We need a replacement heatsink for 1U servers with an LGA4189 processor. It's passive: the chassis fans blow along it. Service crews fit it with a T30 driver, up to 1.36 N m, and too often they damage the socket, because tightening one corner lifts the opposite one with up to 55 N. I want every corner hooked down first, by one finger at under 15 N, and no way to start a screw at an unhooked corner. No loose parts, no metal chips in the socket.

The processor gives off 205 W. The shroud sends all its air, 9.5 l/s at up to 35 °C, through the fins from either end. Keep the lid under 85 °C and the pressure drop under 150 Pa. Under the shroud there is 80 mm across the air, 114 mm along it and 26 mm above the lid. Stay under 300 g. We'll sell about 20,000 a year and want a unit cost near 20 dollars. The maker is a heatsink shop with a small plastics corner. Machined pieces must be finished in one clamping, and their plastic moulds can't run hotter than 150 °C.

Fixed interfaces, measured from the middle of the lid's top:
- The lid is 50 mm across by 70 mm along, corner radius 5.5 mm. Our face on it must be flat within 0.1 mm.
- Four M4 x 0.7 studs stand 29.5 mm across and 48.5 mm along, tips 9.5 mm above the lid before tightening. Each is sprung and pulls 330 N.
- Four catch lips for the hooks cover 20 to 24 mm across and start 54.3 mm along. Their undersides are 3.5 mm below the lid's top.
- Four carrier clips, 2.5 mm wide and centred 19 mm across, reach in to 52.5 mm along. Leave them open slots.

## Design

**What the brief asks for**

Three loads matter. The first is 205 W through a 50 x 70 mm lid. The air warms by 205 / (1.2 x 9.5) = 18 K, so of the 50 K between inlet and lid limit about 32 K is left at the outlet end. The second is the clamp, 4 x 330 = 1320 N, which bends the plate over the lid. The third is 55 N of lift at a corner during tightening; I size the hooks for 62 N.

**Design decisions**

*Getting 205 W out past the lid*

1. **Aluminium base with three heat pipes.** A solid copper plate of 79 x 113 x 4.5 mm weighs about 360 g, over the limit by itself. Plain aluminium is light, but pushing some 20 W to the fins beyond each end of the lid costs about 7 K (20 W x 10.5 mm through 4.5 x 31.8 mm of metal). A vapour chamber would spread heat well, but it is a purpose-made part. Stock 6 mm pipes, flattened to 2.8 mm, suit the 20 dollar aim better. They are 100 mm long, so they run 15 mm past the lid at each end.

2. **A copper contact block under the pipes.** It matches the lid, 50 x 70 mm, and is 1.3 mm thick. It sits 0.5 mm deep in the base and stands 0.8 mm proud, so only copper meets the lid. All three pipes lie on it.

3. **Everything is let in from below.** The corners are pulled down and the lid pushes up, so the top of the base is in tension. Grooves and pocket open downward and leave an unbroken 1.1 mm deck over the pipes. This also lets all the milling happen in one clamping.

*Fins around four occupied corners*

4. **Long fins in the middle, short ones beside them.** Studs and hooks need the corners. Fifty fins all 76 mm long would clear them, but they give 0.15 m² of face and leave the pipe ends bare. With 22 fins of 112 mm in the middle and 14 of 76 mm on each side I get 0.18 m². The long stack is 31.8 mm wide, the same as the three pipes together.

5. **1.5 mm pitch, 0.3 mm aluminium, 20 mm high.** The 49 channels are 1.2 x 19.4 mm, 11.4 cm² in all, so the air runs at 8.3 m/s. I estimate a drop of about 120 Pa from wall friction, plus 20 to 30 Pa at the inlet and outlet. At 1.2 mm pitch the gap shrinks to 0.9 mm and laminar drop rises about 1.9 times, past the 150 Pa allowed. Copper fins would add nearly 200 g.

6. **Folded fins, locked together.** Foot flanges give a broad soldered face, and top flanges close each channel so that air cannot escape upward. Small T-shaped tabs hook each fin to the next, so a stack is plated and handled as one piece.

*Hooking a corner before its screw can turn*

7. **One swinging wire at each corner.** A fixed hook cannot pass an overhanging lip on the way straight down. One lever across each end would have to cut through the long fins. So each corner gets a 1.5 mm stainless spring wire: a handle above, a leg and foot below. A 20° swing moves the foot 13.5 x sin 20° = 4.6 mm under its lip.

8. **The handle is the interlock.** Unhooked, its bar stands over the nut's socket and blocks the driver. Hooked, it leans outboard and leaves about 13 mm for the driver.

9. **The leg bends back toward the line of pull.** The lip bears 3.9 mm from the leg's worst section, so 62 N x 3.9 mm / 0.33 mm³ gives about 730 MPa, and the bend's curvature raises it to some 970 MPa on the inside. Hard spring wire, which yields at about 1300 MPa, takes that; soft stainless wire would not.

*Nuts that cannot fall out or shed metal*

10. **Moulded nuts of PPS with 40% glass.** Plastic leaves no metal chips. PEEK is tougher, but its moulds need to run hotter than 150 °C. At 1.36 N m the thread pull is about 1.36 / (0.2 x 0.004) = 1700 N. With only the first 3.8 mm of thread engaged, that is 36 MPa of shear.

11. **A retainer at each corner holds nut and wire.** It is glass-filled polyamide 6. Three lugs stop the nut's flange after 4.2 mm of lift. The stud tips stand 4.1 mm above the deck, so the sink sits down before any thread engages. The nut floats at least 0.3 mm each way to find its stud.

**How each piece is made**

- **Base:** 6063 extrusion, sawn, milled from the underside, nickel plated so that solder wets it. The two 8 mm side rails come with the extrusion and raise the bending stiffness at mid-length by over 40%. Grooves are wider than the cutter and have round ends.
- **Contact block:** blanked from copper strip and skimmed flat before soldering, so it has one thickness and round corners.
- **Fin stacks:** folded and zipped in a progressive die, then nickel plated. One short stack, turned round, serves both sides.
- **Nuts:** moulded with draft, then drilled and tapped 8 mm deep.
- **Retainers:** moulded, one mould for each hand. Edges where the mould halves shut lean 3°.
- **Wires:** bent on a CNC bender, two of each hand, with inside radii of at least one wire diameter.
- **Label:** PET film cut on a steel-rule die.
- **Bought:** heat pipes and thermal grease.

**Order of assembly**

1. Paste the grooves, pocket and deck. Lay in the pipes, then the contact block, from below.
2. Set on the three stacks and reflow with tin-bismuth at about 170 °C. The water in the pipes then reaches about 8 bar; a 240 °C solder would take it above 30 bar.
3. At each corner, thread the wire foot first into its retainer, spring in its stub, and put in the nut from below.
4. Set the four corner sets on the base and heat-stake their pegs underneath.
5. Check nuts, wires and contact face, then add label and grease.

**Check against the brief**

- **Room:** met with the wires hooked: 79 of 80 mm across, 113.3 of 114 mm over the wires, 25.5 of 26 mm from lid to label. An unhooked handle stands 28.7 mm above the lid, so the shroud won't go on until all four are hooked.
- **Mass:** met, about 240 g of the 300 g allowed.
- **Lid under 85 °C:** to be tested; I estimate 79 °C over the die.
- **Drop under 150 Pa:** missed on paper; I estimate 140 to 150 Pa for the fins alone, with next to nothing in hand. The corner hardware stands upstream of the short fins and leaves about 8.5 of the 11.4 cm² clear. Slowing from 11.2 to 8.3 m/s behind it costs 0.6 x 2.9² = 5 Pa, and as much again at the outlet end, which makes 150 to 160 Pa whichever end the air enters, as the two are alike. Before release the fins need a wider pitch, to be worked out against the lid's 6 K in hand and then tested.
- **Flat within 0.1 mm:** to be tested. Cooling after reflow should crown the face by about 0.05 mm. The clamp's 1320 N bends it the other way; how far, and the stress in the base, must still be worked out.
- **55 N at a corner:** to be tested. I expect the leg to yield first, at 80 to 100 N, which is a modest margin.
- **Finger force under 15 N:** to be tested; estimate 5 N. Nothing but the finger returns the wire.
- **T30 at 1.36 N m:** to be tested. The wall outside the socket's lobes is only about 1 mm, and thinner at the flared mouth.
- **Hook before screw:** missed in one case. It holds if the sink is lowered with its wires unhooked, but a wire swung out too early lands on top of its lip and leaves its nut open to the driver. Before release the nut's thread must start higher, above a plain mouth, so that the stud falls short of it while a foot stands on its lip. The mouth's depth needs a measured lip and a trial, and item 10's shear must be worked out again for the shorter thread. The model has neither this change nor the wider fin pitch yet: its nuts still lack the plain mouth, and its fins are still at 1.5 mm pitch.
- **No loose parts, no metal chips from the nuts:** met. The lugs reach 0.6 mm over the nut's flange, which floats 0.4 mm at most; wires are sprung in, retainers staked, and the nuts are plastic. Whether the wires scrape metal off lips or plating is to be tested.
- **Studs, lips and clips:** they fit at nominal sizes only. The clips clear the rounded corners of their notches by less than 0.1 mm, the feet pass the edges of their lips by only about 0.1 mm in mid-swing, and the stud tips have only 0.1 mm in hand, plus the thread's 0.3 mm lead-in, so the notches must be cut wider and the tolerances of all three fits added up before they are tested.
- **One clamping, moulds at 150 °C or less:** met. Base and nuts are cut only from below, the block only on its lid side; PPS needs a mould at about 140 °C, polyamide 6 one at about 80 °C.
- **20 dollars:** not costed. Stock pipes, an extruded base and strip fins serve it, but the maker's prices at 20,000 a year are needed before release.

design.py (build123d, millimetres) builds the pieces and their assembly, and ends with product, the parts list, where each made piece names the folder of its shop programs. Its other words: bodies: what moves as one, the first standing still; joins: how the copies of a body hold; joints: a tree, each at 0 in the pose drawn; holds_by: the pair that keeps a setting, or hand, or load; flexible: thin and springy; stops: copies that meet at the end of a range; order: each copy with the way it comes from, and how far; show: about six seconds of the product at work; stands: false if it is held, hung or bolted down; mounted: what a wall, door or bench holds; set: formed after fitting; prop: only held or worked on; bends: pressed aside as the other moves; part_of: the larger machine; in_place: wound, tied or threaded where it sits; yearly: how many are made in a year; spec: the ratings, loads, sizes and flows of such a product; tools: tool points with their payload.

FILE: design.py
"""1U passive heatsink for socket LGA4189, 205 W.

The pieces are drawn lying: x across the fins, y along the air, z up from the base's underside.
"""
from math import cos, radians, sin, tan

from build123d import *


# Base
BASE_W, BASE_L, BASE_T = 79, 113, 4.5
RAIL_W, RAIL_H = 1.8, 8
CHANNEL_X, CHANNEL_W, CHANNEL_H = 34, 5, 2.5  # extruded, so they run the whole length
DIE_R = 0.4  # corners of the extrusion
SHOULDER_X, SHOULDER_Y = 29.5, 55.5
NOTCH_IN, NOTCH_OUT, NOTCH_Y, NOTCH_R = 17.5, 26, 51.7, 1.6
LEG_NOTCH_IN, LEG_NOTCH_Y = 20.8, 49.4  # the notch is deeper under the retainer, for the wire's leg
CORNER_CLIP = 4.5
STUD_X, STUD_Y = 29.5, 48.5  # over the studs of the LGA4189 bolster plate
STUD_HOLE = 5  # the stud comes up through it
PEG_HOLE, STAKE_SEAT_D, STAKE_SEAT_H = 2.15, 4, 1.2  # for the retainers' pegs and their heads

# Heat path: pipes and block lie in the underside, so that an unbroken deck carries the fins and the clamp load
LID_W, LID_L, LID_T, LID_R = 50, 70, 2.5, 5.5  # lid of an LGA4189 processor
PACKAGE_W, PACKAGE_L, PACKAGE_T = 56.5, 77.5, 2  # LGA4189 package
BLOCK_T, POCKET_H = 1.3, 0.5  # the contact block covers the lid
PIPE_W, PIPE_L, PIPE_T, PIPE_PITCH, PIPES = 7.8, 100, 2.8, 12, 3  # 6 mm pipes, flattened
SOLDER_GAP = 0.1  # beside block and pipes, and for the scatter of the pipes' thickness
GROOVE_W, GROOVE_H = PIPE_W + 2 * SOLDER_GAP, POCKET_H + PIPE_T + SOLDER_GAP
GROOVE_L, GROOVE_R = 101, 1
GREASE_W, GREASE_L, GREASE_T = 46, 66, 0.1

# Fins
FIN_T, FIN_PITCH, FIN_H, FIN_R = 0.3, 1.5, 20, 2.5
LONG_L, LONG_FINS, LONG_LOCKS = 112, 22, (-47, -29, 29, 47)
SHORT_L, SHORT_FINS, SHORT_LOCKS = 76, 14, (-29, 29)
OPEN_END, SEAM = 3, 0.12
LOCK_L, LOCK_R = 1.5, 0.6  # window of a lock
TAB_NECK, TAB_HEAD, TAB_NOTCH = 0.6, 1.3, 0.7  # its T-shaped tab, whose neck lies in a notch of the next fin
LONG_W = (LONG_FINS - 1) * FIN_PITCH + FIN_T
SHORT_X = LONG_W / 2 + SHORT_FINS * FIN_PITCH
LABEL_W, LABEL_L, LABEL_T, LABEL_R = 68, 50, 0.1, 1

# Air: the server's shroud leads all of it through the fins, 9.5 l/s (20 CFM) at 6.4 m/s
WATTS, AIR_RISE = 205, 18
AIR_FLOW = WATTS / (1.2 * AIR_RISE)
AIR_SPEED = round(1000 * AIR_FLOW / (2 * SHORT_X * FIN_H), 1)

# Nut
NUT_D, NUT_H, NUT_DRAFT, NUT_R = 8.1, 15.5, 0.5, 0.2
FLANGE_D, FLANGE_Z, FLANGE_T = 10, 1, 1.2
THREAD, THREAD_PITCH, THREAD_L, LEAD_IN_D = 4, 0.7, 8, 4.6  # M4 stud of the bolster plate
TAP_DRILL = THREAD - THREAD_PITCH
DRIVE_A, DRIVE_B = 5.7, 4.15  # ISO 10664 socket for a T30 driver
DRIVE_H = 5.5
FLARE, FLARE_H, DRIVE_TAPER = 1.18, 1, 1.03
DIMPLE_D, DIMPLE_H, DIMPLE_AT = 0.8, 0.3, 3.1
NUT_TURNS = 6  # the loose nut rides this far up on the stud's tip; the plate's springs then draw the stud further in
NUT_LIFT = NUT_TURNS * THREAD_PITCH

# Wire; it and the retainer are measured from the nut's seat, x outboard and y toward the sink's end
WIRE_D, BEND_R, GRIP_R = 1.5, 2.25, 5.5
PIVOT_X, PIVOT_Z = -7.2, 3.5
ARM_L, ARM_Y, LEAN, SWING = 21, 7.4, 45, 20
STUB_Y, LEG_Y = -4, -0.7  # leaves the bender 1 of straight journal, and keeps the leg near the line of the hook's pull
PINCH = 3  # degrees that the handle's corners are overbent, so that the arms press on the retainer
BOW_Y, BOW_Z, HEEL_Y, FOOT_Z, TOE_Y = 5.2, -3.5, 3.4, -10, 8

# Retainer
DRAFT = 1
SHUT_OFF = 3  # lean of the edges of the gaps between tower and fingers, along which the mould's halves shut
INBOARD, OUTBOARD, HALF_W, PLATE_H = -9.2, 7.5, 6.6, 2
HORN = [(OUTBOARD, 4), (5.3, 5.9), (2.9, 4.2)]
TOWER_H, LEDGE_H, BORE_D = 7.5, 6, 10.8
FINGERS = [(37, 5.9), (-24, TOWER_H)]  # angle and height; the tall one springs aside to let the nut be changed
TOWER_LUGS = [(110, TOWER_H), (-125, TOWER_H)]
LUG_IN, LUG_OUT, LUG_W, LUG_LEAD = 4.4, 6.5, 2.6, 0.4
LUG_Z = FLANGE_Z + FLANGE_T + NUT_LIFT
STOP_X, STOP_Y = -4, 7.7
NECK = [(STOP_X, -HALF_W), (STOP_X, -STOP_Y), (2, -STOP_Y)]  # the ring is wider where it leaves the tower
BACK_STOP_Z = 5  # underside of the stop for the unlocked wire's inner arm
STEP_X, STEP_Y = -5.6, 5.6
WELL_W, TROUGH_FROM, TROUGH_TO = 1.8, -4.2, -2.2
WELL_Y, ROOF_Y, ROOF_Z, CRADLE_Y, BEARING_D = -1.2, 2.9, 4.2, 4.5, 1.7  # the leg goes in between roof and cradle
SWING_X, SWING_Y, SWING_H = -4.4, 0.7, 3  # room for the leg
PIP_R, PIP_AT, PIP_RISE = 0.6, 4.1, 0.25  # detent between the wire's two positions
PEG_D, PEG_LEAD, HEAD_D, HEAD_H = 2, 0.3, 3.4, 1  # heat-staked under the base
# Each peg: its place, and how far its head's seat lies in the base's underside
TOWER_PEGS = [(PIVOT_X, -3.2, STAKE_SEAT_H), (-2.2, -6.4, STAKE_SEAT_H)]
PEGS = [*TOWER_PEGS, (4.9, 4.3, CHANNEL_H)]

RIGHT, LEFT = 1, -1
CORNERS = [(1, 1), (-1, -1), (-1, 1), (1, -1)]  # two right-handed, then two left-handed
ON_FLOOR = (Align.CENTER, Align.CENTER, Align.MIN)
HANGING = (Align.CENTER, Align.CENTER, Align.MAX)


def in_corners(x, y):
    """A point beside the nut, in all four corners of the base."""
    return [(sx * (STUD_X + x), sy * (STUD_Y + y)) for sx, sy in CORNERS]


def peg_places(pegs):
    return [at for x, y, _ in pegs for at in in_corners(x, y)]


def base_section():
    """Corners of the extruded section."""
    side, inner, outer = BASE_W / 2, CHANNEL_X - CHANNEL_W / 2, CHANNEL_X + CHANNEL_W / 2
    half = [(inner, 0), (inner, CHANNEL_H), (outer, CHANNEL_H), (outer, 0), (side, 0),
            (side, RAIL_H), (side - RAIL_W, RAIL_H), (side - RAIL_W, BASE_T)]
    return half + [(-x, z) for x, z in reversed(half)]


def make_profile():
    with BuildSketch(Plane.XZ) as section:
        Polygon(*base_section(), align=None)
        fillet(section.vertices(), DIE_R)
    return section.sketch


def make_base():
    with BuildPart() as base:
        extrude(make_profile(), BASE_L / 2, both=True)
        with BuildSketch() as outline:
            Rectangle(BASE_W, BASE_L)
            for inner, outer, y in ((NOTCH_IN, NOTCH_OUT, NOTCH_Y), (LEG_NOTCH_IN, NOTCH_OUT, LEG_NOTCH_Y), (SHOULDER_X, BASE_W, SHOULDER_Y)):
                with GridLocations(inner + outer, 2 * BASE_L, 2, 2):
                    RectangleRounded(outer - inner, 2 * (BASE_L - y), NOTCH_R, mode=Mode.SUBTRACT)
            sides = outline.vertices().group_by(Axis.X)
            chamfer([sides[0].sort_by(Axis.Y)[0], sides[-1].sort_by(Axis.Y)[-1]], CORNER_CLIP)
        extrude(amount=RAIL_H, mode=Mode.INTERSECT)
        # Pipe grooves, and the block's pocket under them
        with BuildSketch():
            with GridLocations(PIPE_PITCH, 0, PIPES, 1):
                SlotOverall(GROOVE_L, GROOVE_W, rotation=90)
        extrude(amount=GROOVE_H, mode=Mode.SUBTRACT)
        fillet(base.edges(Select.LAST).group_by(Axis.Z)[-1], GROOVE_R)
        with BuildSketch():
            RectangleRounded(LID_W + 2 * SOLDER_GAP, LID_L + 2 * SOLDER_GAP, LID_R + SOLDER_GAP)
        extrude(amount=POCKET_H, mode=Mode.SUBTRACT)
        # Holes for studs and pegs; the outer peg's head lies in the channel
        with Locations(in_corners(0, 0)):
            Hole(STUD_HOLE / 2)
        with Locations(peg_places(PEGS)):
            Hole(PEG_HOLE / 2)
        with Locations(peg_places(TOWER_PEGS)):
            Hole(STAKE_SEAT_D / 2, STAKE_SEAT_H)
    return base.part


def make_contact_block():
    with BuildPart() as block:
        with BuildSketch():
            RectangleRounded(LID_W, LID_L, LID_R)
        extrude(amount=-BLOCK_T)
    return block.part


def make_processor():
    with BuildPart() as processor:
        with BuildSketch():
            RectangleRounded(LID_W, LID_L, LID_R)
        extrude(amount=-LID_T)
        with BuildSketch(Plane.XY.offset(-LID_T)):
            Rectangle(PACKAGE_W, PACKAGE_L)
        extrude(amount=-PACKAGE_T)
    return processor.part


def make_heat_pipe():
    with BuildPart() as pipe:
        with BuildSketch():
            SlotOverall(PIPE_L, PIPE_W, rotation=90)
        extrude(amount=PIPE_T)
        fillet(pipe.edges().filter_by(Plane.XY), 0.45 * PIPE_T)
    return pipe.part


def make_grease():
    with BuildPart() as grease:
        with BuildSketch():
            RectangleRounded(GREASE_W, GREASE_L, LID_R)
        extrude(amount=-GREASE_T)
    return grease.part


def make_fin(length, locks, flanged=True, hooked=True):
    """One fin from x = 0. Its flanges reach the next fin, and their tabs hook behind it, at top and foot."""
    from_x = (Align.MIN, Align.CENTER)
    with BuildPart() as fin:
        with BuildSketch(Plane.YZ) as outline:
            Rectangle(length, FIN_H, align=(Align.CENTER, Align.MIN))
            fillet(outline.vertices().group_by(Axis.Y)[-1], FIN_R)
        extrude(amount=FIN_T)
        for z, span in ((0, length), (FIN_H - FIN_T, length - 2 * OPEN_END)):
            if flanged:
                with BuildSketch(Plane.XY.offset(z)):
                    Rectangle(FIN_PITCH, span, align=from_x)
                    with Locations([(FIN_T, y) for y in locks]):
                        Rectangle(FIN_PITCH - 2 * FIN_T if hooked else FIN_PITCH, LOCK_L, align=from_x, mode=Mode.SUBTRACT)
                    if hooked:
                        fillet(vertices().group_by(Axis.X)[-2], LOCK_R)
                        for x, width in ((FIN_PITCH, TAB_NECK), (FIN_PITCH + FIN_T, TAB_HEAD)):
                            with Locations([(x, y) for y in locks]):
                                Rectangle(FIN_T, width, align=from_x)
                extrude(amount=FIN_T)
            with Locations([(0, y, z) for y in locks]):
                Box(FIN_T, TAB_NOTCH, FIN_T, align=(*from_x, Align.MIN), mode=Mode.SUBTRACT)
        # The fold of the top flange leaves a seam to the fin before
        if flanged:
            with BuildSketch(Plane.XZ):
                Polygon((0, FIN_H), (0, FIN_H - SEAM), (SEAM, FIN_H), align=None)
            extrude(amount=length / 2 - OPEN_END, both=True, mode=Mode.SUBTRACT)
    return fin.part


def make_stack(length, count, locks, last_flanged):
    """Fins zipped together, from x = 0."""
    # One short stack serves both sides, so their locks point opposite ways
    fins = [make_fin(length, locks)] * (count - 1) + [make_fin(length, locks, last_flanged, hooked=False)]
    with BuildPart() as stack:
        add([Pos(n * FIN_PITCH, 0) * fin for n, fin in enumerate(fins)])
    return stack.part


def make_long_fins():
    return make_stack(LONG_L, LONG_FINS, LONG_LOCKS, last_flanged=False)


def make_short_fins():
    return make_stack(SHORT_L, SHORT_FINS, SHORT_LOCKS, last_flanged=True)


def make_label():
    with BuildPart() as label:
        with BuildSketch():
            RectangleRounded(LABEL_W, LABEL_L, LABEL_R)
        extrude(amount=LABEL_T)
    return label.part


def six_lobes(size):
    """The outline of the T30 socket, enlarged by `size`."""
    tip, root = size * DRIVE_A / 2, size * DRIVE_B / 2
    flank = root + 0.68 * (tip - root)
    with BuildSketch() as lobes:
        with BuildLine():
            for a in range(0, 360, 60):
                points = [Vector(r, 0).rotate(Axis.Z, a + b) for r, b in ((flank, -11), (tip, 0), (flank, 11), (root, 30), (flank, 49))]
                ThreePointArc(*points[:3])
                ThreePointArc(*points[2:])
        make_face()
    return lobes.sketch


def make_nut():
    with BuildPart() as nut:
        with BuildSketch():
            Circle(NUT_D / 2)
        extrude(amount=FLANGE_Z)
        with BuildSketch(Plane.XY.offset(FLANGE_Z)):
            Circle(NUT_D / 2)
        extrude(amount=NUT_H - FLANGE_Z, taper=NUT_DRAFT)
        with Locations((0, 0, FLANGE_Z)):
            Cylinder(FLANGE_D / 2, FLANGE_T, align=ON_FLOOR)
        fillet([e for e in nut.edges().filter_by(GeomType.CIRCLE) if e.center().Z > 0 and e.radius <= NUT_D / 2 + NUT_R], NUT_R)
        for depth, size in ((DRIVE_H, 1), (FLARE_H, DRIVE_TAPER), (0, FLARE)):
            with BuildSketch(Plane.XY.offset(NUT_H - depth)):
                add(six_lobes(size))
        loft(ruled=True, mode=Mode.SUBTRACT)
        Hole(TAP_DRILL / 2)
        with Locations(-Plane.XY):
            CounterSinkHole(THREAD / 2, LEAD_IN_D / 2, THREAD_L, counter_sink_angle=90)
        with Locations((0, 0, NUT_H)):
            with PolarLocations(DIMPLE_AT, 6, start_angle=30):
                Hole(DIMPLE_D / 2, DIMPLE_H)
    return nut.part


def on_arm(reach, y, lean=LEAN):
    """A point that lies `reach` from the wire's axis, leaning outboard."""
    return Vector(PIVOT_X + reach * sin(radians(lean)), y, PIVOT_Z + reach * cos(radians(lean)))


def wire_path(hand):
    """The wire's corners from stub to foot, and the radius of each bend."""
    handle = [on_arm(0, STUB_Y), on_arm(0, -ARM_Y), on_arm(ARM_L, -ARM_Y), on_arm(ARM_L, ARM_Y), on_arm(0, ARM_Y)]
    leg = [Vector(PIVOT_X, y, z) for y, z in ((LEG_Y, PIVOT_Z), (BOW_Y, BOW_Z), (HEEL_Y, FOOT_Z), (TOE_Y, FOOT_Z))]
    radii = [BEND_R, BEND_R, GRIP_R, BEND_R, BEND_R, BEND_R, BEND_R]
    return [Vector(hand * p.X, p.Y, p.Z) for p in handle + leg], radii


def make_wire(hand):
    corners, radii = wire_path(hand)
    with BuildPart() as wire:
        with BuildLine() as path:
            FilletPolyline(*corners, radius=radii)
        with BuildSketch(Plane(corners[0], z_dir=corners[1] - corners[0])):
            Circle(WIRE_D / 2)
        sweep(path=path.wire())
    return wire.part


def beside_arm(lean, side):
    """The plane that touches the wire's arms at that lean, facing outboard (side 1) or inboard (-1)."""
    return Plane(on_arm(0, 0), z_dir=on_arm(side, 0, lean + 90) - on_arm(0, 0)).offset(WIRE_D / 2)


def retainer_hollows():
    """What is open to the retainer's underside: the nut's room, and the well for the wire's leg with its roof over the journal."""
    with BuildPart() as hollows:
        with BuildSketch():
            Circle(BORE_D / 2)
        extrude(amount=LUG_Z, taper=DRAFT / 2)
        for back, side, height in ((WELL_Y, PIVOT_X + WELL_W / 2, ROOF_Z), (SWING_Y, SWING_X, SWING_H)):
            with BuildSketch():
                with Locations((side, CRADLE_Y)):
                    Rectangle(side - PIVOT_X + WELL_W / 2, CRADLE_Y - back, align=Align.MAX)
            extrude(amount=height, taper=DRAFT / 2)
    return hollows.part


def wire_trough():
    """Open to the retainer's top; the stub's bore ends in it."""
    with BuildPart() as trough:
        with BuildSketch(Plane.XY.offset(LEDGE_H)):
            with Locations((PIVOT_X, TROUGH_FROM)):
                Rectangle(WELL_W, TROUGH_TO - TROUGH_FROM, align=(Align.CENTER, Align.MIN))
        extrude(amount=PLATE_H - LEDGE_H, taper=DRAFT / 2)
    return trough.part


def retainer_body():
    """Tower, plate and fingers, before they are hollowed."""
    with BuildPart() as body:
        # Ribs with a ramp, on which the locked wire's arms lie, and the tower between them
        with BuildSketch():
            Rectangle(-STOP_X, 2 * STOP_Y, align=(Align.MAX, Align.CENTER))
        extrude(amount=TOWER_H, taper=DRAFT)
        split(bisect_by=beside_arm(LEAN, 1))
        with BuildSketch():
            Rectangle(-INBOARD, 2 * HALF_W, align=(Align.MAX, Align.CENTER))
        extrude(amount=TOWER_H, taper=DRAFT)
        split(bisect_by=Plane.YZ.rotated((0, -SHUT_OFF, 0)), keep=Keep.BOTTOM)
        # Plate: an open ring
        with BuildSketch():
            Polygon((INBOARD, -HALF_W), *NECK, (OUTBOARD, -HALF_W), *HORN, (0, 0), (INBOARD, 0), align=None)
        extrude(amount=PLATE_H, taper=SHUT_OFF)
        # Steps beside the wire's arms, and a lower ledge for its bearings
        with GridLocations(1, 2 * HALF_W, 1, 2):
            with Locations((STEP_X, 0)):
                Box(-INBOARD, 2 * (HALF_W - STEP_Y), TOWER_H, align=(Align.MAX, Align.CENTER, Align.MIN), mode=Mode.SUBTRACT)
        with Locations((PIVOT_X + WELL_W / 2, TROUGH_FROM, LEDGE_H)):
            Box(-INBOARD, 2 * HALF_W, TOWER_H, align=(Align.MAX, Align.MIN, Align.MIN), mode=Mode.SUBTRACT)
        add(wire_trough(), mode=Mode.SUBTRACT)
        # Unlocked, the inner arm meets this stop and the leg meets the base
        with BuildPart():
            with BuildSketch():
                with Locations((INBOARD, -STOP_Y)):
                    Rectangle(STOP_X - INBOARD, STOP_Y + TROUGH_FROM, align=Align.MIN)
            extrude(amount=TOWER_H, taper=DRAFT)
            split(bisect_by=Plane.XY.offset(BACK_STOP_Z))
            split(bisect_by=beside_arm(LEAN - SWING, -1))
        # Three lugs stand over the nut's flange; the short finger only guides it
        with BuildSketch(Plane.XY.offset(LUG_Z)):
            Circle(BORE_D / 2 - LUG_Z * tan(radians(DRAFT / 2)))
        extrude(amount=TOWER_H - LUG_Z, taper=-DRAFT, mode=Mode.SUBTRACT)
        for angle, height in FINGERS + TOWER_LUGS:
            with BuildSketch():
                with PolarLocations(LUG_OUT, 1, start_angle=angle):
                    Rectangle(LUG_OUT / 2, LUG_W, align=(Align.MAX, Align.CENTER))
            extrude(amount=height, taper=SHUT_OFF)
    return body.part


def make_retainer(hand, staked=True):
    with BuildPart() as retainer:
        add(retainer_body())
        # The lugs' tips, with a lead-in from above
        with Locations((0, 0, TOWER_H)):
            CounterSinkHole(LUG_IN, LUG_IN + LUG_LEAD, counter_sink_angle=90)
        add(retainer_hollows(), mode=Mode.SUBTRACT)
        # The stub springs into a bore. The journal lies in a cradle, open at the top, and runs on under the well's roof
        with Locations(Plane(on_arm(0, -STEP_Y), z_dir=(0, -1, 0))):
            Hole(BEARING_D / 2, STEP_Y + STUB_Y)
        with BuildSketch(Plane.XZ.offset(-STEP_Y)):
            with Locations((PIVOT_X, LEDGE_H)):
                SlotCenterToCenter(2 * (LEDGE_H - PIVOT_Z), BEARING_D, rotation=90)
        extrude(amount=STEP_Y - ROOF_Y, mode=Mode.SUBTRACT)
        pip_y = ARM_Y - WIRE_D / 2 + PIP_RISE - PIP_R
        with Locations([on_arm(PIP_AT, y, LEAN - SWING / 2) for y in (-pip_y, pip_y)]):
            Sphere(PIP_R)
        # Pegs, with their heads or as they are moulded
        for x, y, seat in PEGS:
            with Locations((x, y, seat - BASE_T)):
                Cylinder(PEG_D / 2, BASE_T - seat, align=ON_FLOOR)
                if staked:
                    Cylinder(HEAD_D / 2, HEAD_H, align=HANGING)
                else:
                    Cylinder(PEG_D / 2, HEAD_H * (HEAD_D / PEG_D) ** 2, align=HANGING)
                    chamfer(retainer.edges(Select.LAST).sort_by(Axis.Z)[0], PEG_LEAD)
    return retainer.part if hand == RIGHT else mirror(retainer.part, Plane.YZ)


POSE = Location((0, 0, STUD_Y + ARM_Y + WIRE_D / 2), (90, 0, 0))
SEATS = [POSE * Location((sx * STUD_X, sy * STUD_Y, BASE_T), (0, 0, 90 - 90 * sy)) for sx, sy in CORNERS]

if __name__ == "__main__":
    pipe, short_fins, nut = make_heat_pipe(), make_short_fins(), make_nut()
    retainer_right, retainer_left = make_retainer(RIGHT), make_retainer(LEFT)
    wire_right, wire_left = make_wire(RIGHT), make_wire(LEFT)
    assembly = Compound(children=[
        POSE * make_base(),  # Base-1
        POSE * Location((0, 0, POCKET_H)) * make_contact_block(),  # Contact block-1
        POSE * Location((0, 0, POCKET_H - BLOCK_T)) * make_grease(),  # Grease-1
        POSE * Location((0, 0, POCKET_H - BLOCK_T - GREASE_T)) * make_processor(),  # Processor-1
        *[POSE * Location((0, 0, POCKET_H + SOLDER_GAP / 2)) * place * pipe for place in GridLocations(PIPE_PITCH, 0, PIPES, 1)],  # Heat pipe
        POSE * Location((LONG_W / 2, 0, BASE_T), (0, 0, 180)) * make_long_fins(),  # Long fins-1
        POSE * Location((-SHORT_X, 0, BASE_T)) * short_fins,  # Short fins-1
        POSE * Location((SHORT_X, 0, BASE_T), (0, 0, 180)) * short_fins,  # Short fins-2
        POSE * Location((0, 0, BASE_T + FIN_H)) * make_label(),  # Label-1
        *[seat * nut for seat in SEATS],  # Nut
        *[seat * retainer_right for seat in SEATS[:2]],  # Right retainer
        *[seat * retainer_left for seat in SEATS[2:]],  # Left retainer
        *[seat * wire_right for seat in SEATS[:2]],  # Right wire
        *[seat * wire_left for seat in SEATS[2:]],  # Left wire
    ])

UP, DOWN = [0, -1, 0], [0, 1, 0]  # away from the processor, and toward it
NUTS = [f"Nut-{n}" for n in (1, 2, 3, 4)]
RETAINERS = [f"{hand} retainer-{n}" for hand in ("Right", "Left") for n in (1, 2)]
WIRES = [f"{hand} wire-{n}" for hand in ("Right", "Left") for n in (1, 2)]
HEAT_PIPES = [f"Heat pipe-{n + 1}" for n in range(PIPES)]
STACKS = ["Long fins-1", "Short fins-1", "Short fins-2"]
SETS = list(zip((1, 2, 3, 4), CORNERS, SEATS, NUTS, RETAINERS, WIRES))

def undo(nuts, turns):
    """The nuts, screwed so many turns up their studs."""
    return {f"nut {n}.{way}": to for n in nuts for way, to in (("slide", turns * THREAD_PITCH), ("turn", 360 * turns))}


product = {
    "name": "1U passive CPU heatsink, LGA4189",
    "yearly": 20000,
    "pieces": {
        "Base": {"folder": "base", "material": "aluminium 6063-T6", "finish": "nickel"},
        "Contact block": {"folder": "contact_block", "material": "copper", "finish": "copper"},
        "Heat pipe": {"bought": f"heat pipe 6 x {PIPE_L}, sintered wick, flattened to {PIPE_T}", "material": "copper", "finish": "copper", "grams": 10},
        "Grease": {"bought": "thermal grease 5 W/mK, printed 0.1 thick", "material": "silicone", "finish": "grey plastic", "grams": 0.8},
        "Processor": {"bought": f"processor LGA4189 {WATTS} W", "material": "copper", "finish": "nickel", "grams": 110, "prop": True},
        "Long fins": {"folder": "long_fins", "material": "aluminium 1050-H14", "finish": "nickel"},
        "Short fins": {"folder": "short_fins", "material": "aluminium 1050-H14", "finish": "nickel"},
        "Label": {"folder": "label", "material": "PET", "finish": "white plastic"},
        "Nut": {"folder": "nut", "material": "PPS-GF40", "finish": "#cdb083 plastic",
                "threads": [{"male": False, "d": THREAD, "pitch": THREAD_PITCH, "from": [0, 0, 0], "to": [0, 0, THREAD_L]}]},
        "Right retainer": {"folder": "right_retainer", "material": "PA6-GF30 V0", "finish": "black plastic", "set": True},
        "Left retainer": {"folder": "left_retainer", "material": "PA6-GF30 V0", "finish": "black plastic", "set": True},
        "Right wire": {"folder": "right_wire", "material": "stainless spring steel 301", "finish": "stainless steel", "flexible": True},
        "Left wire": {"folder": "left_wire", "material": "stainless spring steel 301", "finish": "stainless steel", "flexible": True},
    },
    "bodies": {
        "sink": ["Base-1"],
        **{f"nut {n}": [nut] for n, nut in enumerate(NUTS, 1)},
        **{f"wire {n}": [wire] for n, wire in enumerate(WIRES, 1)},
    },
    "joins": [
        # One reflow with tin-bismuth solder; base and fins are nickel plated before it
        *[[copy, "Base-1", "solder"] for copy in ["Contact block-1", *HEAT_PIPES, *STACKS]],
        *[[pipe, "Contact block-1", "solder"] for pipe in HEAT_PIPES],
        *[[retainer, "Base-1", "stake"] for retainer in RETAINERS],
        *[["Label-1", stack, "glue"] for stack in STACKS],
        ["Grease-1", "Contact block-1", "glue"],  # it never sets, and clings by its tack alone
    ],
    "joints": [
        # A loose nut spins, lifts, floats and leans; on the bolster plate's stud it screws, one pitch a turn
        *[{"name": f"nut {n}", "type": "turn-slide", "on": "sink", "moves": f"nut {n}", "at": list(seat.position), "axis": UP,
           "range": [0, NUT_LIFT]} for n, _, seat, *_ in SETS],
        *[{"name": f"wire {n}", "type": "hinge", "on": "sink", "moves": f"wire {n}",
           "at": list((seat * Pos(sx * sy * PIVOT_X, 0, PIVOT_Z)).position), "axis": [0, 0, -sx],
           "range": [0, SWING], "holds_by": [wire, retainer]} for n, (sx, sy), seat, _, retainer, wire in SETS],
    ],
    "stops": [
        *[{"joint": f"nut {n}.slide", "at": at, "between": [nut, other]}
          for n, _, _, nut, retainer, _ in SETS for at, other in ((0, "Base-1"), (NUT_LIFT, retainer))],
        *[{"joint": f"wire {n}", "at": at, "between": [wire, other]}
          for n, *_, retainer, wire in SETS for at, other in ((0, retainer), (SWING, retainer), (SWING, "Base-1"))],
    ],
    "bends": [[wire, retainer] for wire, retainer in zip(WIRES, RETAINERS)],
    "order": [
        {"put": ["Base-1"]},
        # For the reflow the sink lies fins down in a nest, so that the grooves hold pipes and solder
        {"put": HEAT_PIPES, "from": DOWN, "travel": 10},
        {"put": ["Contact block-1"], "from": DOWN, "travel": 10},
        *[{"put": [stack], "from": UP, "travel": 30} for stack in STACKS],
        *[step for n, *_, nut, retainer, wire in SETS for step in (
            {"group": f"corner {n}", "steps": [
                {"put": [retainer]},
                {"put": [wire], "in_place": "threaded"},  # foot first down between roof and cradle; then the stub is sprung into its bore
                {"put": [nut], "from": DOWN, "travel": 30}]},
            {"put": [f"@corner {n}"], "from": UP, "travel": 40})],
        {"put": ["Label-1"], "from": UP, "travel": 50},
        {"put": ["Grease-1"], "from": DOWN, "travel": 10},
        {"put": ["Processor-1"], "from": DOWN, "travel": 15},
    ],
    "show": [
        {"move": undo((1, 2, 3, 4), NUT_TURNS), "seconds": 1.5},
        {"move": {f"wire {n}": SWING for n, *_ in SETS}, "seconds": 1},
        {"move": {f"wire {n}": 0 for n, *_ in SETS}, "seconds": 1},
        {"move": undo((1, 2), 0), "seconds": 1.3},
        {"move": undo((3, 4), 0), "seconds": 1.3},
    ],
    "stands": False,
    "mounted": ["Processor-1", "Contact block-1"],  # the nuts, on the bolster plate's studs, press it on the processor
    "part_of": "1U server",
    "spec": {
        "size": [BASE_L, BASE_W, None],
        "grams": 240,
        "watts": WATTS,  # the processor's heat; the sink itself draws nothing
        "mates": [["Nut-1", f"M{THREAD}"]],
        # All four wires are released, and the hand grips across all three stacks
        "swap": {"pull": UP, "grip": "Long fins-1", "release": "wire 1", "tools": True, "undo": NUTS},
        # The host's air may come from either end
        "air": {"in": [0, 0, -1], "watts": WATTS, "rise": AIR_RISE, "inlet": 35, "m_s": AIR_SPEED},
        "loads": [
            {"joint": "nut 1", "newton_metres": 1.36},
            *[{"on": nut, "newtons": 330, "way": DOWN} for nut in NUTS],  # the bolster plate's springs
            {"joint": "wire 1", "newtons": 30},  # a finger, against the stops
            {"on": WIRES[0], "newtons": 62, "way": DOWN, "at": list((SEATS[0] * Pos(PIVOT_X, TOE_Y - BEND_R, FOOT_Z)).position)},  # the catch
        ],
    },
}
